We rent training drones to schools that teach crews for crop and cargo flying.
We need a folding six-rotor trainer that pupils can land badly and schools can mend between lessons.

1. Volume: 1,500 a year. Works cost: at most €2,800 each, without the battery pack.
2. Payload 16 kg. Empty mass 13.5 kg without the pack.
3. Same class as the schools' syllabus: 1,640 mm wheelbase, 30 inch propellers.
4. It flies on our packs: 12 cells, 44.4 V, 22 Ah, 6 kg, footprint up to 190 × 105 mm. Each comes with three 25 mm straps, two across and one along. The main connector is anti-spark with 8 mm contacts; crews pull on it with up to 80 N.
5. Loaded hover on about 4,700 W, for 8 minutes with a fifth of the charge left. Full thrust at least twice the loaded weight.
6. Our payloads hang from four M6 bolts on 256 × 80 mm. They are up to 270 mm wide and 280 mm high, and take pack voltage at 3 A and CAN by an M12 A-coded five-pin plug.
7. Folded by hand, without tools or loose parts, it fits a van bay of 1,150 × 1,150 × 700 mm. Folded arms stay put when the van corners.
8. Use in rain and dust, IP64.
9. Landings reach twice the loaded weight, on one side first. Crews also lift an empty unit by one arm.
10. A school changes a blade or a whole arm with hex keys.
11. Pupils must tell nose from tail at a glance.
12. The maker is a mid-size drone builder with machining, sheet metal, tube work, welding, printing, composite lay-up and electronics assembly. Its suppliers forge, cast, mould plastics and rubber, extrude, stamp and wind motors.

The designer's answer:

**What the rotors and legs must carry**

I size for 37.5 kg: 16 kg payload, 6 kg pack and an airframe that I expect to come out above its target.

- Hover: 37.5 × 9.81 = 368 N, or 61 N a rotor.
- Full thrust: 147 N a rotor, 882 N in all, 2.4 times the weight.
- Arm at the body's face: 147 N × 660 mm = 97 N m.
- Hard landing on one skid: 2 × 368 = 736 N, or 368 N a strut.

Six rotors on 1,640 mm stand 820 mm apart. Propellers of 762 mm leave 58 mm between discs.

**Getting 2.4 m of aircraft into a 1.15 m bay**

| Choice | Options | Decision |
|---|---|---|
| Storing the arms | fold down; pull off; fold sideways | Folded down, a pod reaches 462 + 44 = 506 mm below a hinge 524 mm up, which leaves 18 mm to the floor. Pulled-off arms are loose parts with plugs to open daily. Sideways wins. |
| Locking the fold | over-centre latch; union sleeve | A latch pulls on one side. A sleeve pulls all round, so it holds against lift, landing and side knocks. |
| Body | two carbon plates with milled tube clamps; one moulding | The cost aim decides: one moulding replaces the plates and twelve clamp halves. |
| Legs | bent hoops; straight tubes in joints | A bent straight tube is replaced alone, from sawn and drilled stock. |

Each arm turns 120° clockwise about a vertical M5 bolt, 358 mm out and 35 mm beside the tube's axis. Its rotor then stands 479 mm from the centre. Over pods and hubs, with the blades laid along the arms, the aircraft measures about 1,035 × 995 mm. A swivelling clip on the next arm catches the tube.

**Arms and their lock**

The tubes are carbon, 39.9 mm outside and 37 mm inside. The highest stress is at the outer root screws: 147 N × 680 mm = 100 N m on a drilled section of about 1,460 mm³ gives 69 MPa. At the holes' edges it is about three times that, and more if most fibres run lengthwise; this must still be checked against the tube's lay-up, in fatigue too.

At the fold's mating face the moment is 147 N × 439 mm = 64.5 N m. The face pivots on its edge, 22.5 mm from the axis, so the sleeve pulls with about 2.9 kN. That puts an estimated 35 MPa on the nylon under its collar; creep and fatigue, moist and warm, remain to be calculated. Its thread is Tr 48 × 3. Backed off by 21 mm, it frees the fold and stays on the tube. An O-ring brakes it against shaking loose. There is no catch: it is home when its mouth closes up to the collar, and crews check that before each flight. A sleeve left slack would let its arm fold in the air, so each needs a spring catch that drops in only at home, and a switch under it that keeps the motors from arming until then. This costs one more lead in each arm. Still to be worked out are a catch that finds its notch although sleeves come home at slightly different angles, a sealed switch, and the lead's way to a further input on the flight controller.

The tube sits 92 mm deep in the body. Four M3 screws enter an aluminium insert bonded in it, and a screwed cap seals the mouth.

**Rotors: torque, speed and blades**

| | Needed | Available |
|---|---|---|
| Hover, 2,750 rpm | 2.3 N m | 2.4 N m rated |
| Full thrust, 4,250 rpm | 5.4 N m | 5.5 N m peak |

The motor drives the propeller directly; a reducer would add six gearboxes to maintain. At 100 rpm a volt, 4,250 rpm takes 42.5 V before losses, so full thrust needs a well-charged pack. Two 6001 bearings, 12 mm apart, carry the rotor in the pod's boss. The speed controller lies on the finned cover below.

Pupils break blades, and 18,000 a year go into new aircraft alone. The cost aim therefore picks moulded glass-filled nylon over carbon lay-up, and I accept thicker sections. Each blade pulls with an estimated 2.5 kN at full thrust. It turns on a 10 mm steel bush held at both ends, in the hub and in a bridge plate.

**Legs, tray and payload**

Struts of 20 × 17 mm tube splay by 20° to a 560 mm track. In the one-skid landing, 368 N × 161 mm = 59 N m at the mount's mouth. On 375 mm³ that is 158 MPa, against about 240 MPa proof for 6061-T6. A sideways drift at touchdown can add bending, which I have yet to work out.

The tray's underside is 323 mm above the floor and the legs leave about 307 mm there, so the payload fits. The pack lies on top, where crews change it without opening anything. Its straps run under the tray, about 4 mm deep where they cross, so a 5 mm spacer is bonded round each payload bolt's hole. A flat-topped payload then clears the straps, ends 38 mm above the floor and needs bolts 5 mm longer. The tail skid ends are red and the nose ends blue.

**Materials and processes at 1,500 a year**

| Pieces | Material | Process | What it asks of the shape |
|---|---|---|---|
| Body, bottom cover, leg fittings, plug holder, root caps, sleeves, clips | PA6-GF30 | injection moulding | draft and thin ribs; precise bores and threads are cut afterwards |
| Blades | PA6-GF30 | injection moulding | filled from the root, so fibres lie along the blade |
| Canopy; lenses | ASA; PC | injection moulding | even walls |
| Fold fittings, pod base, clamp cap, pod cover, bell cap, propeller hub | aluminium A380 | die casting | draft; clamp cap and pod cover are used as cast |
| Struts, skids, tray bars | 6061-T6 | sawn tube, cross-drilled for struts and skids | square ends |
| Tray, hub bridges | 6061-T6 | laser cutting | flat outlines; the bridges' bush seats and threads are machined |
| Root bushes and inserts, motor spacers | 6061-T6 | turning | round parts from tube |
| Flux ring; shaft; blade bushes | S235; 420; 303 steel | turning | shaft hardened and ground |
| Deck; distribution board | phenolic; FR4 | routing; board making | flat |
| Grommets and skid sleeves; gaskets | EPDM; foam | pressing; die cutting | |

Arm tubes, motor kits, controllers, avionics, bearings, plugs, payload spacers and fasteners are bought.

**Leads through a joint that folds**

Two power leads and a signal lead run inside each arm. On the tube's axis, 35 mm from the pivot, a 120° fold would draw 35 × 2.09 = 73 mm of lead. The braided loom passes 23 mm from the pivot and needs 48 mm at most. It has 87 mm of slack in the outer tube.

The main leads run from the plug on a tail strut to M6 terminals under the distribution board, and dip into the pack's headroom at that end. Loaded hover draws 106 A. The path is rated for 150 A, and for the drives' peak of 348 A for 10 s. The compass stands in the nose, away from the main leads.

**Building and mending**

The body gets its inserts, board, bottom cover and legs. Each arm is built and tried on the bench, slid into its socket whole and screwed from above and below. Then come plugs, deck, avionics and canopy, and the propellers last.

To change an arm, take off the canopy, unplug and lift out the deck, pull the arm's plug, undo four screws and slacken the cap. To change a blade, lift the hub off by four M4 screws, then undo both blade bolts and take off the bridge plate. Blades are paired by weight.

**Check against the brief**

1. Cost: not costed; it must be priced against the €2,800 before release. The one-piece body, die-cast fittings, moulded blades and sawn legs serve it.
2. Payload: to be tested, with 882 N of thrust for 368 N. Empty mass: missed. I estimate 15.4 kg, before the sleeves' catches and switches and the main fuse; the fold fittings, pods and landing gear are heavy. They must shed 1.9 kg and whatever those add; or would you accept the excess? Hover and landing are sized for 37.5 − 22 = 15.5 kg, which leaves 0.1 kg for those parts; above that, both must be sized again.
3. Class: met, 1,640 mm and 762 mm.
4. Pack: met for footprint; the strap slots leave 219 × 119 mm. Its height beside the main leads and the 80 N pull on the plug's holder are to be tested.
5. Hover: to be tested. 106 A × 44.4 V = 4,706 W, and 17.6 Ah lasts 10 minutes. Hover uses 96% of the motors' rated torque, so hot days are the risk: the windings must stay under the 110 °C at which the flight controller lands the aircraft, or it needs a stronger motor. Thrust ratio 2.4, to be tested.
6. Payload fit: met, on the 5 mm spacers. The socket gives 3 A and CAN.
7. Folded size: met, 1,035 × 995 × 615 mm, by hand. Clip hold: to be tested; estimated 22 N at the pod against 13 N of arm weight. Secure unfolding: missed until the sleeves have their catches and switches.
8. IP64: to be tested. Body and pods are sealed; the motor bells are open and rely on coated windings and sealed bearings.
9. Landing: to be tested. The struts hold on paper in a straight drop; the nylon mounts pass up to 64 N m into their inserts. Lifting by one arm puts 151 N on the pod, just above full lift; to be tested.
10. Repairs with hex keys: met; every screw in both jobs has a hexagon socket.
11. Nose and tail: marked by skid colours, with a tail light. That pupils can read them at a glance in flight isn't shown; try it with them, and colour larger areas if they can't.

The blades have not been spun. I estimate flutter above 5,000 rpm. With a full pack and a light load the motors could reach 4,600 rpm, and that margin of 9% is too thin, so the speed controllers are set to stop at 4,250 rpm, which full thrust needs and which leaves 18%. Blades must still be spun past 5,000 rpm behind a guard, moist and warm, since both soften nylon. That takes 5.4 × (5,000 / 4,250)² = 7.5 N m, so a stronger motor than the aircraft's. The motors' supply has no fuse, since a blown one would drop the aircraft. A short would drop it too, and burn, so a fuse behind the main plug must pass 348 A for 10 s while still hot from 150 A, and open on a short before an arm's thinner leads burn. To choose it I need your packs' short-circuit current, and it needs a sealed place between the plug and the terminals.

The model below doesn't have the catches, their switches or the fuse yet. I won't release it for flying without them and the spun blades; the mass waits for your answer.

design.py (build123d, millimetres) builds the pieces and their assembly, and ends with product, the parts list, where each made piece names the folder of its shop programs. Its other words: bodies: what moves as one, the first standing still; joins: how the copies of a body hold; joints: a tree, each at 0 in the pose drawn; stops: copies that meet at the end of a range; followers: pushed along until they touch; cables: drawn only; order: each copy with the way it comes from, and how far; show: about six seconds of the product at work; limbs: a latch, tab or flap that bends as part of its piece; carries: the load of its use; yearly: how many are made in a year; spec: the ratings, loads, sizes and flows of such a product; drives: what moves each axis; tools: tool points with their payload; balances: it walks, flies, swims or balances. Part 1 of 4:

FILE: design.py
"""Folding hexacopter trainer: 1640 mm wheelbase, 30 inch propellers, 16 kg payload."""
import math

from build123d import *


# Layout. Arm 1 points along +x, the skids run along y, the tail is at -y.
ARMS = 6
ROTOR_R = 820
FOLD_R = 358
ARM_Z = 524
ARM_ANGLES = [360 / ARMS * k for k in range(ARMS)]
PROP_ANGLES = [95, -32, 29, 95, -29, 29]
DRAFT = 1
FINE_DRAFT = 0.6  # ribs, bosses and cores
DRILL_POINT = math.tan(math.radians(31))  # length of a 118 degree point for each mm of radius
CLEAR = {3: 3.4, 4: 4.5, 5: 5.5, 6: 6.6}  # clearance holes to ISO 273

# Arm tubes: roll-wrapped carbon 40 x 37, ground 0.1 under their sockets
SOCKET_D = 40
TUBE_D = SOCKET_D - 0.1
TUBE_BORE = 37
TUBE_ROOT_R = 68

# Body; its z = 0 is the plane of the arms
BODY_FLAT_R = 160
BODY_FLAT_W = 90
BODY_CORNER_R = 170
BODY_FILLET = 8
BODY_TOP = 28
BODY_BOTTOM = -38
BODY_WALL = 3.2
BELLY = -30  # the underside is raised between nose and tail
BELLY_Y, BELLY_RAMP = 108, 16
WEB = 2.2
RIB = 1.5  # at the tip
POCKET_R = 1.2  # half a wall, in every corner of the pockets and the well
RIBS_ALONG = (-38, -12, 12, 38)
RIBS_ACROSS = (84, 112, 140)
WELL_R = 62  # to the flats of the six-sided well
WELL_WALL = 2.5
WELL_CORNER_R = 75
WELL_CORE_D, WELL_CORE_Z = 3, -8  # the bosses at its corners are cored from above
LEDGE_Z, LEDGE_T, LEDGE_HOLE = -23, 3, 92  # seat of the distribution board
SOCKET_WALL = 2.2  # of the closed sleeve round each arm tube
SOCKET_STOCK, REAMER_SHORT = 0.25, 0.5  # the reamer stops short of the drill's cone, and leaves a shoulder
VENT_AT, VENT_D, VENT_PATCH_D, VENT_PATCH_T = (0, 130), 5, 12, 0.3  # the barometer breathes through a membrane in the web, out of rain and rotor wash
PAYLOAD_AT, PAYLOAD_SEAT, PAYLOAD_HOLE = (0, -138), -22, 16.2  # an M12 socket to IEC 61076-2-101 looks down from a tower in the tail
TOWER_D, TOWER_BORE, TOWER_FLOOR, TOWER_CORNER = 27, 22.4, 2.4, 1
M12_PLUG, M12_PANEL, M12_FACE, M12_ROOM, M12_CORE, M12_TAIL, M12_PINS = (12, 1), (16, 1.5), 10, 9, 8.4, 13, 3.9  # its threads and sizes, as sold
M12_NUT_T, M12_CAP_L = 2.8, 7
CABLE_PORT_D = 30
ROOT_SCREW_R = (RIBS_ACROSS[0], RIBS_ACROSS[-1])
ROOT_SCREW_SEAT = 24
LOUVRE_W, LOUVRE_PITCH, LOUVRE_DEPTH = 5, 10, 1.2
TAIL_Y = -161
TAIL_LENS_W, TAIL_LENS_H = 28, 16
TAPPING_PILOT = 2.35  # at the mouth, for 2.9 mm screws
GASKET_T, GASKET_GAP, GASKET_W, GASKET_INSET = 2, 1.35, 3, 0.5  # self-adhesive closed-cell foam

# Canopy, in the body's coordinates. Rows: y, valley z, ridge z, crease x, crease z, foot z, edge z
CANOPY_WALL, CANOPY_SHOULDER = 2.2, 4
CANOPY_RIM = BODY_TOP + GASKET_GAP
CANOPY_RIDGE_X, CANOPY_FOOT_X, CANOPY_EDGE_X = 53, 112, 180
CANOPY_ROWS = [
    (-180, 49, 49, 70, 49, 49, 48),
    (-135, 59, 61, 76, 56, 54, 52),
    (-90, 75, 80, 86, 62, 56, 51),
    (-45, 85, 91, 90, 68, 56, 49),
    (0, 87, 93, 86, 74, 55, 48),
    (45, 82, 88, 74, 78, 53, 46),
    (90, 72, 77, 68, 70, 50, 45),
    (135, 60, 62, 68, 57, 46, 43),
    (180, 46, 46, 68, 45, 43, 42),
]
CANOPY_WELL_D, CANOPY_SEAT, CANOPY_WASHER_T = 8, BODY_TOP + 2.5, 0.5
CANOPY_HOLE = 4  # each screw floats by 1 mm with its washer, as canopy and body don't shrink alike

# Arm root; x = 0 is the body's socket face
BUSH_SEAT_D, BUSH_SEAT_L = 44, 16  # a bonded bush carries the thread for the cap
BUSH_THREAD_D, BUSH_PITCH, BUSH_END = 46, 1.5, 10
CAP_D, CAP_START, CAP_END, CAP_RIBS = 52, 1, 14.5, 36
SEAL_BORE, SEAL_CORD, SEAL_SQUEEZED = 39.5, 2, 1.7  # the cap's cone presses an O-ring onto the tube and the end of the bush
INSERT_D, INSERT_BORE, INSERT_WAIST, INSERT_LAND, INSERT_RAMP = 36.8, 28, 30, 14, 7
INSERT_L = ROOT_SCREW_R[1] - ROOT_SCREW_R[0] + INSERT_LAND

# Folding joint; x = 0 is the station of the pivot, on the tube's axis
FOLD_ANGLE = 120
PIVOT_Y = -35
PIVOT_D = 5.1
BARREL_R, BARREL_START = 23, -60
INNER_TUBE_END = -16
EAR_BACK, EAR_R = -15, 7
EAR_IN, EAR_OUT = 18, 24
STOP_FACE = 7.5  # behind the pivot
SPIGOT_D, SPIGOT_PITCH, SPIGOT_ROOT_D, NUT_ROOT_D = 48, 3, 44.5, 48.5  # Tr 48 x 3 to ISO 2904, with the nut's bore 0.4 wider to pass the barrel
THREAD_TIP, THREAD_ANGLE = 1.1, 30
THREAD_START, BUTT_X = 12.5, 23
RELIEF_D = SPIGOT_ROOT_D - 0.3
SOCKET_SCREW_X, PIN_SEAT, PIN_HOLE = (-50, -26), 24.5, 4.1  # M4 x 6 screws seat on their castings; their tips stand in holes of the tube and end at its bore
SOCKET_PAD = (38, 11)
BLUNT_CUTTER, BLUNT_SINK = 6, 0.15  # both threads start blunt, at their full section
SPIGOT_BLUNT_R, SLEEVE_BLUNT_R = (SPIGOT_ROOT_D + BLUNT_CUTTER) / 2 - BLUNT_SINK, (NUT_ROOT_D - BLUNT_CUTTER) / 2 + BLUNT_SINK
SPIGOT_BLUNT = [(BUTT_X - 2, 60, 175), (BUTT_X - 1, 175, 230)]  # level, first and last angle of each cut
PIVOT_WASHER, PIVOT_CUP_D, PIVOT_CUP_H, PIVOT_LEAD_IN = (10, 5.3, 1), 12.8, 0.5, 6  # a cup on each face of the knuckle keeps its washer
KNUCKLE_H = EAR_IN - 1.15  # half its height, less a nylon washer and play
TONGUE_Y, TONGUE_EDGE, TROUGH_Y = -16, -2, -5  # the tongue is a trough that carries the leads
OUTER_BARREL_R, OUTER_TUBE_START, OUTER_BARREL_END, OUTER_BARREL_EDGE, TROUGH_D = 22.5, 28, 64, 0.6, 26.4
# An O-ring in a milled groove brakes the sleeve. It is squeezed by 22%, and by 12% with a thin cord in a swollen bore;
# it drags with 0.5 to 2 N m, and the load of hover unwinds with less than 0.5
SLEEVE_RING, SLEEVE_RING_X, SLEEVE_RING_D, SLEEVE_RING_W, SLEEVE_RING_STOCK = (42, 2), 57, 42.3, 2.8, 0.4
GRUB_X = 44  # two grub screws pin the tube while its bond cures, and stay in under the sleeve
SLEEVE_START, SLEEVE_WIDEST, SLEEVE_END, SLEEVE_R, SLEEVE_FLUTES = 8, 18, 77, 27.5, 16
SLEEVE_DRAW = 0.125  # tightened: the backlash of the thread is taken up
SLEEVE_BORE = 2 * OUTER_BARREL_R + 0.4
SLEEVE_THREAD_START, SLEEVE_THREAD_END, SLEEVE_RELIEF_END, SLEEVE_TURNS = 10, 22, 27, 7
SLEEVE_RELIEF_D = NUT_ROOT_D + 0.2
SLEEVE_RUN_OUT = (SLEEVE_RELIEF_D - SLEEVE_BORE) / 2  # the thread's last turn ends on a 45 degree cone, and leaves no feather
SLEEVE_BLUNT = [(SLEEVE_THREAD_START + 1, 105, 230), (SLEEVE_THREAD_START + 2, 230, 345)]
SLEEVE_LEAD_IN = (0.6, 1)  # deep and long, for the O-ring
SLEEVE_CORNER = 0.8  # under the collar that pulls on the outer fitting: 35 MPa at full thrust
CLIP_PIVOT, CLIP_PAD = (-8, 33), 2
CLIP_W, CLIP_WALL, CLIP_MOUTH, CLIP_LIP, JAW_FLEX = 12, 3.6, 34.5, 9, 5.5  # each jaw springs 3 mm, at 0.9% strain; the tube leaves at 34 N or more, which is 22 N at its pod
CLIP_STEM, CLIP_NECK, CLIP_RELIEF = 19, 12, 2  # a slot behind each jaw lets it bend from the back of the ring
CLIP_CELL, CLIP_CELL_PITCH, CLIP_CELLS_X = (3.8, 6), (5.2, 7.4), 10.2
CLIP_RING_GAP, CLIP_RING_SEAT, CLIP_PLAY = 1.2, 7.6, 0.2  # two squeezed O-rings 4 x 1.5 lie in recesses of the eye and hold the clip where it is set
CLIP_EYE_H = 2 * (EAR_IN - CLIP_PLAY)
CLIP_SWING = 270 - FOLD_ANGLE  # from beside its own arm to square to the folded neighbour
PARKED_X = -2 * PIVOT_Y * math.sin(math.radians(FOLD_ANGLE))  # the folded neighbour crosses the arm's axis here
CLIP_REACH = (PARKED_X - CLIP_PIVOT[0]) * math.cos(math.radians(180 - CLIP_SWING)) - CLIP_PIVOT[1] * math.sin(math.radians(CLIP_SWING))

# Motor pod; the origin is where the motor's axis meets the tube's
POD_R, POD_WALL = 44, 2.5
POD_TOP, POD_BOTTOM, POD_DECK = 14, -8, 3
NECK_END, NECK_W = -52, 47
SHUT_OFF_Y, SHUT_OFF_DRAFT = 21, 4  # beside the tube the neck's end leans further, for the halves of its die shut on each other there
SADDLE_END, SADDLE_R, CLAMP_GAP = -102, 23, 0.6
SADDLE_RIB_X = (-60, -80, -98)
CLAMP_SCREWS = [(x, y) for x in (-69, -90) for y in (-26, 26)]
CLAMP_LUG_TOP, CLAMP_LUG_SEAT = 10.5, -6
POD_PIN_X = SADDLE_RIB_X[1]  # a screw through the saddle levels the motor within 0.2 degrees and keeps the pod on its tube
POD_TUBE_END = NECK_END - 2
WINDOW_W, WINDOW_TOP, WINDOW_DRAFT = 24, 9, 2  # way for the leads through the neck
POD_GASKET_T, POD_GASKET_GAP = 1, 0.7
COVER_RIM = POD_BOTTOM - POD_GASKET_GAP
COVER_Z, COVER_WALL, FIN_Z, DOME_Z = -14, 2.2, -16, -19
COVER_SCREWS = [(25, -27), (25, 27)]
LIGHT_X, LENS_L, LENS_W, LENS_H, LENS_WALL = -42, 18, 43, 11.3, 1.8
LENS_SCREW_Y, LENS_NOTCH_Y, LENS_NOTCH_W, LENS_EAR_T = 17, 11.4, 13, 2.5
LENS_FILLET = LENS_WALL / 2  # in the inside corners, clear of the washers
LENS_SCREWS = [(LIGHT_X, -LENS_SCREW_Y), (LIGHT_X, LENS_SCREW_Y)]
LENS_ROOM_W = 2 * (LENS_NOTCH_Y - LENS_WALL)
# The screws are tightened on two posts of the cover; their washers hold the lens by its ears, against its gasket alone
LENS_POST_D, LENS_SLOT_W, LENS_WASHER, LENS_GASKET_W = 6.8, 7.3, (9, 3.2, 0.8), 2.4
LENS_RIM = COVER_Z - POD_GASKET_GAP
LENS_POST_Z = LENS_RIM - LENS_EAR_T
NAVIGATION_LIGHT = (11, 18, 4)
BEARING_BORE, BEARING_D, BEARING_W = 12, 28, 8  # 6001-2RS
BEARING_Z = (10, 30)
BEARING_TOP = BEARING_Z[1] + BEARING_W
SPACER_L = BEARING_Z[1] - BEARING_Z[0] - BEARING_W
LIP_Z, LIP_D = 8, 24
CIRCLIP_GROOVE_D, CIRCLIP_GROOVE_W = 29.4, 1.3  # DIN 472 28 x 1.2
BOSS_D, BOSS_SHOULDER_D, BOSS_TOP = 34.95, 39, 41.5
STATOR_D, STATOR_BORE, STATOR_H, STATOR_Z, SLOTS, POLES = 81, 35, 20, 18, 36, 42
TOOTH_W, AIR_GAP, MAGNET_GAP = 2.4, 0.3, 1.8  # narrow poles keep the thin flux ring out of saturation
PHASE_R, PHASE_ANGLES, SENSOR_ANGLE = 24, (10, 32, 54), 76  # the three phases and the winding's thermistor pass the deck here
RING_BORE, RING_Z, RING_TOP, RING_EDGE = 85.2, 15, 44.5, 0.3
BELL_TOP, BELL_SPIGOT_Z, BELL_PAD_Z, BELL_VENTS = 48.5, 41, 42.5, 6
BELL_SPIGOT_D = RING_BORE - 0.06  # bonded with retaining compound
NOSE_D = 16
OUTER_SPACER, INNER_SPACER, SPACER_EDGE = (BEARING_D - 0.1, LIP_D + 1), (NOSE_D - 0.4, BEARING_BORE + 0.1), 0.3  # outside and bore
SHAFT_D, SHAFT_SEAT_D, SHAFT_END, SHAFT_THREAD_L = BEARING_BORE + 0.005, BEARING_BORE + 0.04, BEARING_Z[0] + 0.4, 12
SHAFT_WASHER = (15, 5.3, 3)  # hardened: 270 MPa under the screw's 4.5 kN, all of which goes into the bearing stack
PILOT_D, PILOT_H = 16, 3
ESC_R, ESC_H = 32, 8
ESC_Z = COVER_Z + COVER_WALL
ESC_PORT_Z, ESC_SUPPLY_X, ESC_SIGNAL_Z = ESC_Z + ESC_H + 4.2, -28, 7  # its sockets
PHASE_PLUG, PHASE_PITCH, PHASE_PLUG_Y = (18, 8, 12), 5, -14
PHASE_LOOP = (9.5, 13, 16.5)  # the motor's leads make half a turn round the pod, so that the cover can hang 50 mm below it
SENSOR_PLUG_Y, SENSOR_LOOP_R, SENSOR_LOOP = -27, 18, [(220, 6.5), (180, 5), (140, 3.5)]  # so does the thermistor's, above them: angles and heights

# Propeller; z = 0 is the top of the bell
PROP_D = 762
BLADE_PIVOT_R = 33
HUB_SCREW_R = 15.5  # four M4 on a 31 mm circle
HUB_FLANGE_R, HUB_FLANGE_T, HUB_TOWER_R, HUB_H = 21, 6, 11.5, 9
BLADE_WASHER_T, BLADE_ROOT_T, BLADE_EYE_R = 1, 14, 10
# The eye is ribbed to a wide flange, with even walls. Its bore has 19 MPa in hover, and 46 MPa under the pull of 2.5 kN at 4250 rpm; moist, the nylon bears 110
BLADE_ROOT_R, BLADE_FLANGE_T, BLADE_RIBS, BLADE_RIB_W, BLADE_RIB_END = 18, 4.6, 10, 2.2, 21
BLADE_LAND, BLADE_LAND_X = (6, 4.4), -BLADE_ROOT_R - 0.5  # a land behind the eye takes a gate that stays open while the root packs
BLADE_SPRING, BLADE_SPRING_FITTED = (20, 10.2, 0.5, 1.15), 0.75  # DIN 2093 C 20: 240 N on the washers, whatever the nylon swells or settles
BLADE_Z = HUB_H + BLADE_WASHER_T + BLADE_ROOT_T / 2
BRIDGE_Z = HUB_H + 2 * BLADE_WASHER_T + BLADE_ROOT_T + BLADE_SPRING_FITTED
BRIDGE_T, BRIDGE_R, BRIDGE_W = 6, 11, 13
# Each blade turns on a steel bush, whose ends stand in the hub and the bridge and take its pull; the bolt is tightened on the bush
BLADE_SEAT_D, BLADE_BUSH_BORE, BLADE_BUSH_EDGE, HUB_SEAT_L, BRIDGE_SEAT_L = 10, 5.2, 0.2, 2, 1
BLADE_BUSH_D, BLADE_BUSH_L = BLADE_SEAT_D - 0.03, HUB_SEAT_L + BRIDGE_Z - HUB_H + BRIDGE_SEAT_L
HUB_BOLT_SEAT = 4.5  # the bolt's head lies 2 mm over a spoke of the bell, so it cannot leave its thread
BLADE_L = PROP_D / 2 - BLADE_PIVOT_R
TRAILING_EDGE, ROOT_EDGE, ROOT_EDGE_RUN = 0.8, 3.4, 14  # the edge is blunt at the eye, and thins by 1 mm in that run
# Rows: x from the pivot, chord, leading edge y, pitch in degrees, thickness, camber, height of mid-chord
BLADE_ROWS = [
    (2, 30, 15, 0, 3.4, 0, 0),
    (18, 31, 15, 5, 6, 0, 0.3),
    (34, 38, 16.5, 15, 6.2, 0.6, 0.5),
    (52, 52, 19, 20, 6, 1.6, 0.3),
    (75, 58, 22, 20, 6, 2.3, 0.3),
    (110, 55, 21, 18, 5.9, 2.5, 1),
    (160, 48, 19, 14.5, 5.5, 2.3, 2),
    (215, 40, 16, 12, 4.7, 1.9, 2),
    (265, 33, 13, 10, 3.7, 1.6, 0),
    (300, 27, 10, 8.5, 2.8, 1.3, -2.5),
    (328, 21, 5, 7.5, 2, 0.9, -7),
    (BLADE_L, 13, -3, 7, 1.4, 0.4, -13),
]
BLADE_SWING = (-139, 152)  # from the hub's other tower round to the bridge

# Landing gear. Strut fittings have z along the strut, x outboard and y along the skid
SPLAY = 20
TRACK, STRUT_Y = 560, 64
STRUT_D, STRUT_WALL = 20, 1.5
SKID_D, SKID_WALL, SKID_L = 18, 1.5, 474
GRIP_D, GRIP_L, GRIP_LIP, GRIP_RIBS = 25, 100, 3, 8
SKID_Z = GRIP_D / 2
SLIDE_FIT = 0.1
MOUNT_S = (ARM_Z + BELLY - SKID_Z) / math.cos(math.radians(SPLAY))  # along the strut from the skid's axis
MOUNT_X = TRACK / 2 - MOUNT_S * math.sin(math.radians(SPLAY))
MOUNT_R, MOUNT_L, MOUNT_SHOULDER, MOUNT_FLANGE_T = 13, 42, 8, 4
MOUNT_FILLET, LUG_FILLET = 2, 0.8  # where the socket meets its flange, and its pinch lugs
MOUNT_SCREW_X, MOUNT_SCREW_Y = (96, 122), 26
MOUNT_PINCH_Z = (-37, -25)
MOUNT_BOLT_Z = -19  # a cross bolt carries the hanging load
PINCH_X, PINCH_W, PINCH_R, SLIT = -17, 11, 4, 1.5
TEE_R, TEE_H, TEE_SHOULDER, TEE_BARREL_R, TEE_BARREL_L, TEE_PINCH_Z = 12.5, 37, 12, 11.4, 36, 30
STRUT_L = MOUNT_S - MOUNT_SHOULDER - TEE_SHOULDER
STRUT_PORT_D = 16
TRAY_CLAMP_S, TRAY_CLAMP_L, TRAY_CLAMP_NUB, TRAY_BOLT_Z = 347, 28, 14, -9.5
GEAR_BOLT_HOLE, GEAR_BOLT_SEAT = 3.2, 12.5  # M3 x 30 bolts with locknuts cross the tees, the tray clamps and the mounts
BAR_D, BAR_WALL, BAR_END, BAR_BOSS, BAR_UP = 14, 1, 12.5, 22, 3
BAR_L = 2 * (STRUT_Y - BAR_END)
FOOT_IN, FOOT_DOWN = 20, 12  # the tray's screw, from the middle of its clamp
FOOT_W, FOOT_H, FOOT_FLOOR = 12, 15, 3
FOOT_TRAP, FOOT_CORES = (7.3, 9.2), [((7.5, 4.8), 3), ((6.3, 10.5), 2.2)]
FOOT_X = TRACK / 2 - TRAY_CLAMP_S * math.sin(math.radians(SPLAY)) - FOOT_IN
TRAY_L, TRAY_W, TRAY_T, TRAY_CORNER = 296, 152, 4, 10
TRAY_Z = SKID_Z + TRAY_CLAMP_S * math.cos(math.radians(SPLAY)) - FOOT_DOWN - TRAY_T
TRAY_WINDOW, TRAY_WINDOW_X, TRAY_WINDOW_Y = (44, 34, 6), (28, 80), 27
# The pack lies on the tray under its own three 25 mm straps, two across it and one along it
STRAP_SLOT, CROSS_STRAP_AT, LONG_STRAP_X = (28, 5), (60, 62), 112
PAYLOAD_BOLT_AT = (128, 40)  # the payload hangs under the tray, between the legs, on four M6 bolts beside the tray's feet
PAYLOAD_SPACER = (14, CLEAR[6], 5)  # outside, bore and height; keeps a flat-topped payload off the straps
HOLDER_S, HOLDER_R, HOLDER_L, HOLDER_T, HOLDER_PINCH_Y = 420, 12, 14, 3, 16
PLUG_X, PLUG_W, PLUG_L, PLUG_FRONT, PLUG_BACK, PLUG_SCREW_Z, PLUG_PIN_Z = -22, 16, 35, -16, 12, 21.5, 9  # anti-spark plug with 8 mm contacts

# Electrics, in the body's coordinates
BOARD_D, BOARD_T, BOARD_SCREW_R = 116, 2, 52
BOARD_Z = LEDGE_Z - BOARD_T
XT60_R, XT60_PITCH, XT60_H, XT60_PLUG_H = 30, 7.2, 8.5, 12
XT30_Y, XT30_PITCH, XT30_H, XT30_PLUG_H = 39, 5, 6, 8
XT60_HOLE, XT30_HOLE = 4.5, 1.8
TERMINALS = [(-6, 12), (-6, -12)]  # plus and minus: this way round, the field of the main leads opposes that of the arms at the compass
POST_W, POST_H, POST_PIN_D, POST_PIN_PITCH, POST_HOLE = 13, 7, 2.2, 4.8, 2.4  # eight pins through the board take the torque of the screw
LUG_T, LUG_W, LUG_TUBE, LUG_END, SPRING_WASHER_T = 2, 12, 7.5, 24, 1.6
LUG_Z = BOARD_Z - POST_H
LEAD_D, ARM_LEAD_D, POWER_LEAD_D, SIGNAL_LEAD_D = 8.4, 4.4, 3.6, 2.2
LEAD_Y, LEAD_SEAT_R, LEAD_GRIP = 6, 5.6, 0.2  # the main leads enter by a grommet, which fills one notch of the bottom cover
LEAD_GROOVE_W, LEAD_FLANGE_T, LEAD_FLANGE_H = 2.6, 2.5, 1.6
XT60_POLES = (XT60_PITCH / 2, -XT60_PITCH / 2)  # along a plug's x: plus at its square end, minus at its chamfered end
ARM_LEADS = [(3.2, 7), (-3.2, 7), (9, 2)]  # y and z of plus, minus and signal in the grommet at the root
POD_LEADS = [*[(pole, 0) for pole in XT60_POLES], (0, 5)]  # and in that of the pod
LEAD_SIZES = (ARM_LEAD_D, ARM_LEAD_D, SIGNAL_LEAD_D)
TWIST_R, TWIST_PITCH, TWIST_START, TWIST_TURNS = 2.4, 50, 90, 4  # the leads are twisted in the inner tube, for the sake of the compass
LOOM_D, LOOM_Y, LOOM_START = 10, -12, (0, 7)  # one braided sleeve takes them through the fold, on the side of the pivot
LOOM_LEADS = [(TWIST_R, 0), (-TWIST_R, 0), (0, 3)]
SLACK_X, SLACK_R, SLACK_PITCH, SLACK_TURNS = 50, 13, 100, 3  # the stiff loom, 87 mm longer than the outer tube, bows against its wall; the fold draws 40 and pushes it back
GROMMET_NOSE, GROMMET_WEB, GROMMET_SKIRT, GROMMET_GRIP = -7.5, 4, 4, 0.4  # from the end of the tube
HATCH_R, HATCH_H, HATCH_WALL, HATCH_DRAFT = WELL_R + WELL_WALL, 5, 2, 3
HATCH_FILLET = HATCH_WALL / 2  # in the inside corners
HOOD = [(-HATCH_H, -36, 30), (-15, -20, 22)]  # z, end and half width of the bottom cover's hood over the terminals
LEAD_GROMMET_X = HATCH_R - LEAD_GROOVE_W / 2
HATCH_RIM, HATCH_COLLAR_D, HATCH_EYE_R = BELLY - GASKET_GAP, 5, 6.5
DECK_W, DECK_L, DECK_Y, DECK_T, DECK_CORNER, DECK_TONGUE = 150, 166, -24, 2, 26, 40
DECK_PORT_R, DECK_PORT_D = 46, 12
MODULE_WAY, PAYLOAD_WAY = (0, -54), (-15, -55)  # the deck's ports for the two XT30 leads
DECK_TOP = BODY_TOP + DECK_T
CONTROLLER = (46, 64, 16)
POWER_MODULE, POWER_MODULE_AT = (40, 30, 12), (0, -84)
RECEIVER, RECEIVER_AT = (20, 34, 10), (-46, -66)
CAN_HUB, CAN_HUB_AT = (20, 34, 10), (46, -66)
GNSS_D, GNSS_H, GNSS_AT = 48, 14, (0, 130)  # the compass stands in the nose, where the power leads leave 4 microtesla in loaded hover
SIGNAL_PLUG, POWER_PLUG = (7, 4, 6), (14, 5, 6)
ARM_PORTS = [(17, 0), (17, 13), (-17, 13), (-17, 0), (-17, -13), (17, -13)]  # on the flight controller
POWER_PORT, SERVICE_PORTS = (0, -26), [(-15.5, -26), (15.5, -26)]  # power module; receiver and CAN hub
PAYLOAD_PORT, LIGHT_PORT, GNSS_PORT = HUB_PORTS = [(0, 0), (0, -10), (0, 10)]  # on the CAN hub


def polar(radius, angle):
    return radius * math.cos(math.radians(angle)), radius * math.sin(math.radians(angle))


def turned(point, angle):
    """A point of the plan, turned about the origin."""
    c, s = polar(1, angle)
    return point[0] * c - point[1] * s, point[0] * s + point[1] * c


def four_ways(x, y):
    """A point of the plan, and its mirror images."""
    return [(i * x, j * y) for i in (1, -1) for j in (-1, 1)]


def lean(height, draft=FINE_DRAFT):
    """How far a drafted wall leans over its height."""
    return abs(height) * math.tan(math.radians(draft))


SIDE_BAYS = (30, 150, 210, 330)
WELL_SCREWS = [polar(WELL_CORNER_R, a) for a in SIDE_BAYS]
WELL_ENDS = [(0, -WELL_CORNER_R), (0, WELL_CORNER_R)]
HATCH_SCREWS = WELL_SCREWS + WELL_ENDS  # a screw at each corner holds the bottom cover down on its gasket
BOARD_SCREWS = [polar(BOARD_SCREW_R, a) for a in (45, 135, 225, 315)]
ROOT_SCREWS = [polar(r, a) for a in ARM_ANGLES for r in ROOT_SCREW_R]
END_SCREW = turned((RIBS_ACROSS[-1], RIBS_ALONG[-1]), 60)
CANOPY_SCREWS = [polar(150, a) for a in SIDE_BAYS] + [(i * END_SCREW[0], j * END_SCREW[1]) for i in (-1, 1) for j in (-1, 1)]
LEG_SCREWS = [(i * x, j * STRUT_Y + y) for i in (1, -1) for j in (-1, 1) for x in MOUNT_SCREW_X for y in (-MOUNT_SCREW_Y, MOUNT_SCREW_Y)]
HUB_SCREWS = [polar(HUB_SCREW_R, a) for a in (45, 135, 225, 315)]
POST_PINS = [(i * POST_PIN_PITCH, j * POST_PIN_PITCH) for i in (-1, 0, 1) for j in (-1, 0, 1) if i or j]
TRAY_SCREWS = four_ways(FOOT_X, STRUT_Y)
DECK_PORTS = [polar(DECK_PORT_R, a) for a in ARM_ANGLES] + [MODULE_WAY, PAYLOAD_WAY]
FOOT = (Align.CENTER, Align.CENTER, Align.MIN)
HEAD = (Align.CENTER, Align.CENTER, Align.MAX)
ALONG_X, ALONG_Y = (0, 90, 0), (90, 0, 0)


def half_section(*points):
    """A closed outline in the XZ plane, to be revolved: (r, z) about Z, or (x, r) about X."""
    with BuildSketch(Plane.XZ) as section:
        Polygon(*points, align=None)
    return section.sketch


def drafted(sketch, z0, z1, draft=DRAFT):
    """A plan at height z0, carried to z1 with its walls leaning in."""
    solids = []
    for face in sketch.faces():
        solid = Solid.extrude_taper(face if face.normal_at().Z > 0 else -face, (0, 0, abs(z1 - z0)), draft)
        solids.append(Pos(0, 0, z0) * (solid if z1 > z0 else solid.mirror(Plane.XY)))
    return solids


def peg(diameter, z0, z1, draft=FINE_DRAFT):
    """A drafted round boss or core pin on the z axis, with that diameter at its tip, z1."""
    with BuildPart() as pin:
        revolve(half_section((0, z0), (diameter / 2 + lean(z1 - z0, draft), z0), (diameter / 2, z1), (0, z1)), Axis.Z)
    return pin.part


def pad(length, width, radius=0):
    """A rectangular plan about the origin."""
    with BuildSketch() as plan:
        RectangleRounded(length, width, radius) if radius else Rectangle(length, width)
    return plan.sketch


def rounded_room(room, mouth, radius):
    """A pocket with all its corners rounded, but for the rim of its mouth at that height."""
    borders = [edge for face in room.faces() for edge in face.edges()]
    return room.fillet(radius, [edge for edge in room.edges() if borders.count(edge) == 2 and abs(edge.center().Z - mouth) > 0.01])


# ---------------------------------------------------------------- body and covers


def body_outline(inset=0.0, rounded=True):
    """Six socket faces, a flat nose and tail, and a corner in each side bay."""
    corners = []
    for angle in ARM_ANGLES:
        corners += [turned((BODY_FLAT_R, side * BODY_FLAT_W / 2), angle) for side in (-1, 1)]
        if angle + 30 in SIDE_BAYS:
            corners.append(polar(BODY_CORNER_R, angle + 30))
    with BuildSketch() as plan:
        Polygon(*corners, align=None)
        if inset:
            offset(amount=-inset, kind=Kind.INTERSECTION)
        if rounded:
            fillet(plan.vertices(), BODY_FILLET - inset)
    return plan.sketch


def hexagon(apothem):
    """A six-sided plan with a flat toward each arm."""
    with BuildSketch() as plan:
        RegularPolygon(apothem, ARMS, major_radius=False, rotation=30)
    return plan.sketch


def body_cells(depth):
    """The pockets between the ribs, at their mouths"""
    reach = BODY_CORNER_R - WELL_R
    with BuildSketch() as cells:
        add(body_outline(BODY_WALL + lean(depth, DRAFT) - 0.4, rounded=False))
        add(hexagon(WELL_R + WELL_WALL), mode=Mode.SUBTRACT)
        for angle in ARM_ANGLES:
            with Locations(Rot(0, 0, angle)):
                with Locations(*[((WELL_R if abs(y) < RIBS_ALONG[-1] else RIBS_ACROSS[0] - RIB / 2) + reach / 2, y) for y in RIBS_ALONG]):
                    Rectangle(reach, RIB, mode=Mode.SUBTRACT)
                with Locations(*[(r, 0) for r in RIBS_ACROSS]):
                    Rectangle(RIB, 2 * RIBS_ALONG[-1], mode=Mode.SUBTRACT)
            with Locations(Rot(0, 0, angle + 30)):
                with Locations((RIBS_ACROSS[1], 0)):
                    Rectangle(RIB, 2 * (RIBS_ACROSS[1] - 2 * RIBS_ALONG[-1]) * math.tan(math.radians(30)), mode=Mode.SUBTRACT)
                if angle + 30 in SIDE_BAYS:
                    with Locations((RIBS_ACROSS[1] + reach / 2, 0)):
                        Rectangle(reach, RIB, mode=Mode.SUBTRACT)
    return cells.sketch


def socket_sleeve():
    """The outside of a socket, from the well to the wall; it widens for the bush inside the last rib"""
    step, tube, bush = RIBS_ACROSS[-1], SOCKET_D / 2 + SOCKET_WALL, BUSH_SEAT_D / 2 + SOCKET_WALL
    with BuildPart() as sleeve:
        revolve(half_section((WELL_R, 0), (WELL_R, tube), (step, tube), (step, bush), (BODY_FLAT_R, bush), (BODY_FLAT_R, 0)), Axis.X)
    return sleeve.part


def socket_core(reach=1):
    """The tapered side core of a socket, which leaves stock for sizing."""
    seat = BODY_FLAT_R - BUSH_SEAT_L
    port, tube, bush = [d / 2 - SOCKET_STOCK - 0.05 for d in (CABLE_PORT_D, SOCKET_D, BUSH_SEAT_D)]
    with BuildPart() as core:
        revolve(half_section((WELL_R - 2, 0), (WELL_R - 2, port - 0.2), (TUBE_ROOT_R - 3, port), (TUBE_ROOT_R - 0.2, tube - lean(seat - TUBE_ROOT_R)), (seat - 0.2, tube), (seat + 1, bush - 0.3), (BODY_FLAT_R + 1, bush),
                             (BODY_FLAT_R + reach + 1, bush + lean(reach)), (BODY_FLAT_R + reach + 1, 0)), Axis.X)
    return core.part


def arm_socket():
    """A socket as sized: seats for the bush and the tube, and a port for the leads"""
    port, tube, bush = CABLE_PORT_D / 2, SOCKET_D / 2, BUSH_SEAT_D / 2

    def step(x, small, large):
        drilled = large - SOCKET_STOCK
        return [(x - REAMER_SHORT - (drilled - small) * DRILL_POINT, small), (x - REAMER_SHORT, drilled), (x, drilled), (x, large)]

    with BuildPart() as socket:
        revolve(half_section((WELL_R - 2, 0), (WELL_R - 2, port), *step(TUBE_ROOT_R, port, tube), *step(BODY_FLAT_R - BUSH_SEAT_L, tube, bush), (BODY_FLAT_R + 1, bush), (BODY_FLAT_R + 1, 0)), Axis.X)
    return socket.part


def insert_seat(thread, length, mouth, end):
    """The hole for a heat-set insert, cored on through its boss."""
    floor = mouth - math.copysign(length + 1, mouth)
    with BuildPart() as seat:
        revolve(half_section((0, mouth), (thread / 2 + 0.5, mouth), (thread / 2 + 0.5, floor), (thread / 2 + 0.25, floor), (thread / 2 + 0.25 - lean(end - floor), end), (0, end)), Axis.Z)
    return seat.part


def screw_well(mouth):
    """The well for a root screw's head."""
    return peg(6.4, mouth, math.copysign(ROOT_SCREW_SEAT, mouth))


def body_well():
    """The central well above the board's ledge, with the bosses for the board's screws"""
    with BuildPart() as well:
        add(drafted(hexagon(WELL_R), BODY_TOP, LEDGE_Z + LEDGE_T, FINE_DRAFT))
        add([Pos(*p) * peg(6.5, LEDGE_Z + 1, LEDGE_Z + 11) for p in BOARD_SCREWS], mode=Mode.SUBTRACT)
    return rounded_room(well.solid(), BODY_TOP, POCKET_R)


def tower_room():
    """The inside of the payload socket's tower, and the hole in its floor"""
    with BuildPart() as room:
        add([rounded_room(peg(TOWER_BORE, WEB, PAYLOAD_SEAT), WEB, TOWER_CORNER), peg(PAYLOAD_HOLE, PAYLOAD_SEAT - TOWER_FLOOR, PAYLOAD_SEAT)])
    return Pos(*PAYLOAD_AT) * room.part


def body_pockets():
    """Pockets above and below the web; they leave the ribs, the sockets, the screw bosses and the tower standing"""
    pockets = []
    for mouth, bosses in ((BODY_TOP, [(ROOT_SCREWS, 9), (CANOPY_SCREWS + HATCH_SCREWS, 7.4)]), (BODY_BOTTOM, [(ROOT_SCREWS, 9), (HATCH_SCREWS, 7.4), (LEG_SCREWS, 9)])):
        standing = [Pos(*p) * peg(d, 0, mouth * 1.02) for places, d in bosses for p in places] + [Pos(*PAYLOAD_AT) * peg(TOWER_D, 0, PAYLOAD_SEAT - TOWER_FLOOR)]
        sleeves = [Rot(0, 0, a) * socket_sleeve() for a in ARM_ANGLES]
        cells = Compound(drafted(body_cells(mouth), mouth, math.copysign(WEB / 2, mouth), FINE_DRAFT)).cut(*standing).cut(*sleeves)
        pockets += [rounded_room(cell, mouth, POCKET_R) for cell in cells.solids()]
    return pockets


def make_body(machined=True):
    with BuildPart() as body:
        add(drafted(body_outline(), 0, BODY_TOP) + drafted(body_outline(), 0, BODY_BOTTOM))
        with BuildSketch(Plane.YZ):
            Polygon((-BELLY_Y, BELLY), (-BELLY_Y - BELLY_RAMP, BODY_BOTTOM), (BELLY_Y + BELLY_RAMP, BODY_BOTTOM), (BELLY_Y, BELLY), align=None)
        extrude(amount=BODY_CORNER_R, both=True, mode=Mode.SUBTRACT)
        # the well, and the ledge that the board closes from below
        add([body_well(), rounded_room(drafted(hexagon(WELL_R), BELLY, LEDGE_Z, FINE_DRAFT)[0], BELLY, POCKET_R), peg(LEDGE_HOLE, LEDGE_Z + LEDGE_T, LEDGE_Z, 2)], mode=Mode.SUBTRACT)
        # louvre grooves at nose and tail and under the four diagonal sockets; the notch for the tail lens
        groove = pad(2 * LOUVRE_DEPTH + 1.2, LOUVRE_W)
        tall, short = drafted(groove, BODY_BOTTOM, -17)[0], drafted(groove, BODY_BOTTOM, -28)[0]
        add([Rot(0, 0, a) * Pos(-TAIL_Y, k * LOUVRE_PITCH) * tall for a in (90, 270) for k in range(-3, 4)]
            + [Rot(0, 0, a) * Pos(BODY_FLAT_R, k * LOUVRE_PITCH) * short for a in (60, 120, 240, 300) for k in (-1.5, -0.5, 0.5, 1.5)]
            + [Pos(0, TAIL_Y) * drafted(pad(TAIL_LENS_W + 0.6, 12), BODY_TOP, BODY_TOP - TAIL_LENS_H)[0]], mode=Mode.SUBTRACT)
        # cored screw wells, insert seats and pilot holes
        add([Pos(*p) * screw_well(z) for p in ROOT_SCREWS for z in (BODY_TOP, BODY_BOTTOM)]
            + [Pos(*p) * insert_seat(3, 4, BODY_TOP, end) for places, end in ((CANOPY_SCREWS, 1), (WELL_SCREWS, WELL_CORE_Z)) for p in places] + [Pos(*p) * insert_seat(4, 8, BELLY, -1) for p in LEG_SCREWS]
            + [Pos(*p) * peg(WELL_CORE_D, BODY_TOP, WELL_CORE_Z) for p in WELL_ENDS]
            + [Pos(*p) * peg(TAPPING_PILOT - 2 * lean(depth), z, z + depth) for places, z, depth in ((HATCH_SCREWS, BELLY, 20), (BOARD_SCREWS, LEDGE_Z, 9)) for p in places], mode=Mode.SUBTRACT)
        add([Rot(0, 0, a) * (arm_socket() if machined else socket_core()) for a in ARM_ANGLES] + [Pos(*VENT_AT) * peg(VENT_D, 0, z, DRAFT) for z in (-WEB, WEB)] + [tower_room()], mode=Mode.SUBTRACT)
        if machined:
            with Locations(*ROOT_SCREWS):
                Cylinder(CLEAR[3] / 2, 2 * ROOT_SCREW_SEAT + 2, mode=Mode.SUBTRACT)
        add(body_pockets(), mode=Mode.SUBTRACT, clean=False)
    return body.part


def canopy_section(row, inset):
    """The roof across the canopy, blended at each of its corners, over a block that reaches under the rim."""
    y, valley, ridge, crease_x, crease, foot, edge = row
    right = [(CANOPY_RIDGE_X - 16, valley), (CANOPY_RIDGE_X, ridge), (crease_x, crease), (CANOPY_FOOT_X, foot), (CANOPY_EDGE_X, edge)]
    corners = [Vector(side * x, y, z - 1.1 * inset) for side in (1, -1) for x, z in right[::-side]]
    poles = [corners[0], *[pole for a, b in zip(corners, corners[1:]) for pole in ((a + b) / 2, b)]]
    spans = len(poles) - 3
    roof = Edge.make_bspline(poles, [0] * 3 + list(range(spans + 1)) + [spans] * 3, 3)
    block = Wire.make_polygon([corners[-1], (-CANOPY_EDGE_X, y, BODY_TOP - 5), (CANOPY_EDGE_X, y, BODY_TOP - 5), corners[0]], close=False)
    return Face(Wire([roof, *block.edges()]))


def canopy_form(inset):
    """The canopy's outside, or with an inset the room under it: two arched ridges over a low skirt, with a round shoulder."""
    sections = [canopy_section(row, inset) for row in CANOPY_ROWS]
    with BuildPart() as form:
        loft(sections)
        add(drafted(body_outline(lean(BODY_TOP, DRAFT) + inset), CANOPY_RIM, CANOPY_RIM + 70, 2)[0], mode=Mode.INTERSECT)
        fillet(form.faces().sort_by(Axis.Z)[-1].edges(), CANOPY_SHOULDER - inset)
    return form.part


def make_canopy():
    with BuildPart() as room:
        add(canopy_form(CANOPY_WALL))
        add([Pos(*p) * peg(CANOPY_WELL_D + 3.2, BODY_TOP + 50, BODY_TOP, DRAFT) for p in CANOPY_SCREWS], mode=Mode.SUBTRACT)
    with BuildPart() as canopy:
        add(canopy_form(0))
        add(room.part, mode=Mode.SUBTRACT)
        # screw wells stand on the body's bosses and limit the gasket's squeeze
        add([Pos(*p) * peg(CANOPY_WELL_D + 3, CANOPY_RIM, BODY_TOP, DRAFT) for p in CANOPY_SCREWS])
        add([Pos(*p) * peg(CANOPY_WELL_D, BODY_TOP + 50, CANOPY_SEAT, DRAFT) for p in CANOPY_SCREWS], mode=Mode.SUBTRACT)
        with Locations(*[(*p, BODY_TOP) for p in CANOPY_SCREWS]):
            Cylinder(CANOPY_HOLE / 2, CANOPY_SEAT - BODY_TOP, align=FOOT, mode=Mode.SUBTRACT)
    return canopy.part


def make_canopy_gasket():
    with BuildPart() as gasket:
        with BuildSketch():
            add(body_outline(GASKET_INSET))
            add(body_outline(GASKET_INSET + GASKET_W), mode=Mode.SUBTRACT)
        extrude(amount=GASKET_T)
    return gasket.part


def make_tail_lens():
    """Slides into the notch of the tail wall; z points aft from the wall's outer face"""
    seat, flange = -BODY_WALL - 0.3, 1.6
    with BuildPart() as lens:
        add(drafted(pad(TAIL_LENS_W, TAIL_LENS_H, 1), seat, 1.5))
        with Locations((0, 0, seat)):
            Box(TAIL_LENS_W + 6, TAIL_LENS_H, flange, align=HEAD)
        add(drafted(pad(TAIL_LENS_W - 4, TAIL_LENS_H - 4, 1), seat - flange, -0.5), mode=Mode.SUBTRACT)
    return lens.part


def make_arm_grommet():
    """Plugs the inner tube, seats in the socket's cone and the well's port, and grips the leads; z = 0 is the tube's end"""
    neck, rim, skirt, floor = CABLE_PORT_D / 2 + GROMMET_GRIP, SOCKET_D / 2 - SOCKET_STOCK, TUBE_BORE / 2 + GROMMET_GRIP, GROMMET_NOSE + GROMMET_WEB
    with BuildPart() as grommet:
        revolve(half_section((0, GROMMET_NOSE), (neck - 0.8, GROMMET_NOSE), (neck, GROMMET_NOSE + 1), (neck, -GROMMET_GRIP - REAMER_SHORT - (rim - neck) * DRILL_POINT), (rim, -GROMMET_GRIP - REAMER_SHORT), (rim, 0),
                             (skirt, 0), (skirt, GROMMET_SKIRT - 1), (skirt - 0.8, GROMMET_SKIRT), (skirt - 2.8, GROMMET_SKIRT), (neck - 2.8, floor), (0, floor)), Axis.Z)
        for (y, z), diameter in zip(ARM_LEADS, LEAD_SIZES):
            with Locations((-z, y)):
                Cylinder(diameter / 2 - 0.1, -2 * GROMMET_NOSE, mode=Mode.SUBTRACT)
    return grommet.part


def make_deck():
    with BuildPart() as deck:
        with BuildSketch() as plan:
            with Locations((0, DECK_Y)):
                RectangleRounded(DECK_W, DECK_L, DECK_CORNER)
            SlotCenterPoint((0, GNSS_AT[1] / 2), GNSS_AT, DECK_TONGUE)
            fillet(plan.vertices().filter_by(lambda v: abs(v.X) < DECK_TONGUE and v.Y < DECK_L / 2), DECK_TONGUE / 4)
            with Locations(*DECK_PORTS):
                Circle(DECK_PORT_D / 2, mode=Mode.SUBTRACT)
            with Locations(*WELL_SCREWS):
                Circle(CLEAR[3] / 2, mode=Mode.SUBTRACT)
        extrude(amount=DECK_T)
    return deck.part


def make_distribution_board():
    with BuildPart() as board:
        with BuildSketch():
            Circle(BOARD_D / 2)
            with Locations(*BOARD_SCREWS):
                Circle(3.2 / 2, mode=Mode.SUBTRACT)
            with Locations(*TERMINALS), Locations(*POST_PINS):
                Circle(POST_HOLE / 2, mode=Mode.SUBTRACT)
            with Locations(*[turned((XT60_R, side * XT60_PITCH / 2), a) for a in ARM_ANGLES for side in (-1, 1)]):
                Circle(XT60_HOLE / 2, mode=Mode.SUBTRACT)
            with GridLocations(XT30_PITCH, 2 * XT30_Y, 2, 2):
                Circle(XT30_HOLE / 2, mode=Mode.SUBTRACT)
        extrude(amount=BOARD_T)
    return board.part


def make_bottom_gasket():
    """Lies on the wall of the well, with an eye round each screw"""
    with BuildPart() as gasket:
        with BuildSketch():
            add(hexagon(HATCH_R))
            add(hexagon(HATCH_R - GASKET_W - 0.2), mode=Mode.SUBTRACT)
            with Locations(*HATCH_SCREWS):
                Circle(HATCH_EYE_R)
                Circle(HATCH_COLLAR_D / 2 + 0.1, mode=Mode.SUBTRACT)
        extrude(amount=GASKET_T)
    return gasket.part


def hatch_form(plan, inset):
    """The bottom cover's outside, or with an inset the room in it: a flat lid, and a hood that runs out to the main leads."""
    with BuildPart() as hood:
        for z, end, half in HOOD:
            with BuildSketch(Plane.XY.offset(z + inset)):
                with Locations((end + 0.4 * inset, 0)):
                    Rectangle(2 * HATCH_R, 2 * (half - 0.4 * inset), align=(Align.MIN, Align.CENTER))
        loft(ruled=True)
        add(drafted(hexagon(HATCH_R - inset), 0, HOOD[-1][0], HATCH_DRAFT), mode=Mode.INTERSECT)
    with BuildPart() as form:
        add([*drafted(plan, 0, inset - HATCH_H, HATCH_DRAFT), hood.part])
    return form.part


def lead_notch(grow=0.0):
    """The bottom cover's notch, seen along the leads: open at the rim, and round under each lead"""
    with BuildSketch(Plane.YZ) as notch:
        Rectangle(2 * (LEAD_Y + LEAD_SEAT_R + grow), 2 * LEAD_SEAT_R + grow, align=(Align.CENTER, Align.MAX))
        fillet(notch.vertices().group_by(Axis.Y)[0], LEAD_SEAT_R + grow)
    return notch.sketch

def make_bottom_cover():
    """Closes the well from below; z = 0 is its rim."""
    with BuildSketch() as plan:
        add(hexagon(HATCH_R))
        with Locations(*HATCH_SCREWS):
            Circle(HATCH_EYE_R)
    with BuildSketch() as room:
        add(hexagon(HATCH_R - HATCH_WALL))
        with Locations(*HATCH_SCREWS):
            Circle(HATCH_EYE_R, mode=Mode.SUBTRACT)
    with BuildPart() as cover:
        add(hatch_form(plan.sketch, 0))
        foot, end, half = HOOD[0]
        fillet([edge for edge in cover.edges() for p in [edge.center()] if abs(p.Z - foot) < 0.01 and p.X > end - 0.01 and abs(p.Y) < half + 0.01], HATCH_FILLET)
        add(rounded_room(hatch_form(room.sketch, HATCH_WALL), 0, HATCH_FILLET), mode=Mode.SUBTRACT)
        add([Pos(*p) * peg(8, -HATCH_H, -HATCH_WALL, HATCH_DRAFT) for p in HATCH_SCREWS], mode=Mode.SUBTRACT)
        add([Pos(*p) * peg(HATCH_COLLAR_D, 0, GASKET_GAP, DRAFT) for p in HATCH_SCREWS])  # collars limit the gasket's squeeze
        with Locations(*HATCH_SCREWS):
            Cylinder(3.2 / 2, 2 * HATCH_WALL, mode=Mode.SUBTRACT)
        extrude(Pos(LEAD_GROMMET_X, 0) * lead_notch(), amount=LEAD_GROOVE_W, both=True, mode=Mode.SUBTRACT)
    return cover.part


def make_lead_grommet():
    """Grips the main leads and fills the bottom cover's notch; the bottom gasket presses on its flat top, z = 0"""
    with BuildPart() as grommet:
        extrude(lead_notch(GROMMET_GRIP), amount=LEAD_GROOVE_W / 2, both=True)
        for side in (-1, 1):
            extrude(Pos(side * LEAD_GROOVE_W / 2, 0) * lead_notch(LEAD_FLANGE_H), amount=LEAD_FLANGE_T, dir=(side, 0, 0))
        with Locations((0, -LEAD_Y, -LEAD_SEAT_R), (0, LEAD_Y, -LEAD_SEAT_R)):
            Cylinder(LEAD_D / 2 - LEAD_GRIP, LEAD_GROOVE_W + 2 * LEAD_FLANGE_T, rotation=ALONG_X, mode=Mode.SUBTRACT)
    return grommet.part


# ---------------------------------------------------------------- arms


def make_root_bush():
    """Threaded mouth of a socket; its z points out along the arm, as on the cap."""
    seat, bore, crest = BUSH_SEAT_D / 2 - 0.03, SOCKET_D / 2, BUSH_THREAD_D / 2
    with BuildPart() as bush:
        revolve(half_section((bore, -BUSH_SEAT_L), (seat, -BUSH_SEAT_L), (seat, CAP_START), (crest, CAP_START + 1), (crest, BUSH_END - 1), (crest - 1, BUSH_END),
                             (bore + 0.5, BUSH_END), (bore, BUSH_END - 0.5)), Axis.Z)
        chamfer(bush.faces().sort_by(Axis.Z)[0].outer_wire().edges(), 0.4)
    return bush.part


def make_root_cap(machined=True):
    mouth, lip = BUSH_THREAD_D / 2 - BUSH_PITCH + 0.25, SOCKET_D / 2 + 0.2
    cone = BUSH_END + TUBE_D / 2 + SEAL_SQUEEZED * (1 + math.sqrt(0.5))  # r + z on the 45 degree cone
    with BuildPart() as cap:
        add(peg(CAP_D - 2, CAP_START, CAP_END, DRAFT))
        rib = drafted(pad(1.8, 2.2), CAP_START, CAP_END - 2)[0]
        add([place * rib for place in PolarLocations(CAP_D / 2 - 0.8, CAP_RIBS)])
        revolve(half_section((0, CAP_START), (mouth + 0.2, CAP_START), (mouth, cone - mouth), (lip, cone - lip), (lip, CAP_END), (0, CAP_END)), Axis.Z, mode=Mode.SUBTRACT)
        if machined:
            with Locations((0, 0, CAP_START)):
                Cylinder(BUSH_THREAD_D / 2, BUSH_END - CAP_START, align=FOOT, mode=Mode.SUBTRACT)
    return cap.part


def make_root_insert():
    """Bonded in the inner tube; takes the four root screws"""
    land, waist, bore, ramp = INSERT_D / 2, INSERT_WAIST / 2, INSERT_BORE / 2, INSERT_RAMP
    with BuildPart() as insert:
        revolve(half_section((bore, 0), (land - 0.5, 0), (land, 0.5), (land, INSERT_LAND - 3), (waist, INSERT_LAND - 3 + ramp), (waist, INSERT_L - INSERT_LAND + 3 - ramp),
                             (land, INSERT_L - INSERT_LAND + 3), (land, INSERT_L - 0.5), (land - 0.5, INSERT_L), (bore, INSERT_L)), Axis.Z)
        with Locations((0, 0, INSERT_LAND / 2), (0, 0, INSERT_L - INSERT_LAND / 2)):
            Cylinder(3 / 2, INSERT_D + 2, rotation=ALONG_X, mode=Mode.SUBTRACT)
    return insert.part


def make_arm_tube(start, end, holes):
    """Carbon tube along x, with upright cross holes (x, diameter)."""
    with BuildPart() as tube:
        with BuildSketch(Plane.YZ.offset(start)):
            Circle(TUBE_D / 2)
            Circle(TUBE_BORE / 2, mode=Mode.SUBTRACT)
        extrude(amount=end - start)
        for x, diameter in holes:
            with Locations((x, 0)):
                Cylinder(diameter / 2, TUBE_D + 2, mode=Mode.SUBTRACT)
    return tube.part


def make_inner_tube():
    return make_arm_tube(TUBE_ROOT_R - FOLD_R, INNER_TUBE_END, [(r - FOLD_R, 3.1) for r in ROOT_SCREW_R] + [(x, PIN_HOLE) for x in SOCKET_SCREW_X])


def make_outer_tube():
    return make_arm_tube(OUTER_TUBE_START, ROTOR_R - FOLD_R + POD_TUBE_END, [(GRUB_X, PIN_HOLE), (ROTOR_R - FOLD_R + POD_PIN_X, PIN_HOLE)])


def tube_core(mouth, floor):
    """A tapered core along x for an arm tube's socket, with stock for sizing."""
    radius = SOCKET_D / 2 - 0.3
    with BuildPart() as core:
        revolve(half_section((mouth, 0), (mouth, radius), (floor, radius - lean(floor - mouth)), (floor, 0)), Axis.X)
    return core.part


def thread_groove(root_d, reach, first, turns):
    """Turns of a right-handed trapezoidal groove about z, open by reach from its root; it passes +x at the height first."""
    root, flare = root_d / 2, abs(reach) * math.tan(math.radians(THREAD_ANGLE / 2))
    section = half_section((root, -THREAD_TIP / 2), (root + reach, -THREAD_TIP / 2 - flare), (root + reach, THREAD_TIP / 2 + flare), (root, THREAD_TIP / 2))
    with BuildPart() as turn:
        with BuildLine() as path:
            Helix(SPIGOT_PITCH, SPIGOT_PITCH, root)
        sweep(section, path.line, is_frenet=True)
    return [Pos(0, 0, first + k * SPIGOT_PITCH) * turn.part for k in range(turns)]


def blunt_start(radius, cuts, end):
    """The room of the cutter that takes away a thread's incomplete first turn; its centre runs on that radius about z."""
    with BuildPart() as room:
        for level, first, last in cuts:
            with BuildSketch(Plane.XY.offset(level)):
                with BuildLine() as path:
                    CenterArc((0, 0), radius, first, last - first)
                SlotArc(path.line.edge(), BLUNT_CUTTER)
            extrude(amount=end - level, dir=(0, 0, 1))
    return room.part


def spigot_thread():
    """The threaded land of the inner fitting's spigot, along z."""
    crest = SPIGOT_D / 2
    with BuildPart() as land:
        revolve(half_section((0, THREAD_START), (crest, THREAD_START), (crest, BUTT_X), (0, BUTT_X)), Axis.Z)
        for turn in thread_groove(SPIGOT_ROOT_D, 2, THREAD_START - 1.5 * SPIGOT_PITCH, 6):
            add(turn, mode=Mode.SUBTRACT)
        add(blunt_start(SPIGOT_BLUNT_R, SPIGOT_BLUNT, BUTT_X + 1), mode=Mode.SUBTRACT)
    return land.part


def fork_lead_in(reach):
    """Flares the room between two ears toward +x, for what goes in between them"""
    with BuildPart() as flare:
        extrude(half_section((0, -EAR_IN), (3, -EAR_IN - 1.2), (reach, -EAR_IN - 1.5), (reach, EAR_IN + 1.5), (3, EAR_IN + 1.2), (0, EAR_IN)), amount=EAR_R + 2, both=True)
    return flare.part


def fold_channel(reach=3):
    """The way for the leads through the inner fitting, open toward the pivot for the knuckle."""
    with BuildSketch() as section:
        SlotCenterToCenter(-2 * PIVOT_Y, 2 * (EAR_IN + lean(BUTT_X + reach)), rotation=90)
    with BuildPart() as channel:
        add(Pos(0, PIVOT_Y) * Rot(*ALONG_X) * drafted(section.sketch, BUTT_X + reach, -STOP_FACE, FINE_DRAFT)[0])
        add(Rot(*ALONG_X) * peg(2 * EAR_IN - 0.6, -STOP_FACE, INNER_TUBE_END))
        add(Pos(EAR_R - 2, PIVOT_Y) * fork_lead_in(BUTT_X + reach - EAR_R + 2))
    return channel.part


def clip_slot():
    """The room between the ears in which the parking clip swings; its two walls are the clip's stops."""
    half, corner = CLIP_W / 2, CLIP_W / 2 * math.tan(math.radians(90 - CLIP_SWING / 2))
    with BuildPart() as slot:
        with BuildSketch():
            with Locations(CLIP_PIVOT):
                Polygon((-20, -half), (corner, -half), turned((25, -half), 180 - CLIP_SWING), (25, 20), (-20, 20), align=None)
        extrude(amount=EAR_IN + 1, both=True)
        add(Pos(0, CLIP_PIVOT[1]) * Rot(-90, 0, 0) * drafted(pad(100, 2 * (EAR_IN + lean(25))), 25, -half - 1, FINE_DRAFT)[0], mode=Mode.INTERSECT)
        add(Pos(*CLIP_PIVOT) * Rot(0, 0, 90) * Pos(EAR_R - 2.5, 0) * fork_lead_in(15))
    return slot.part
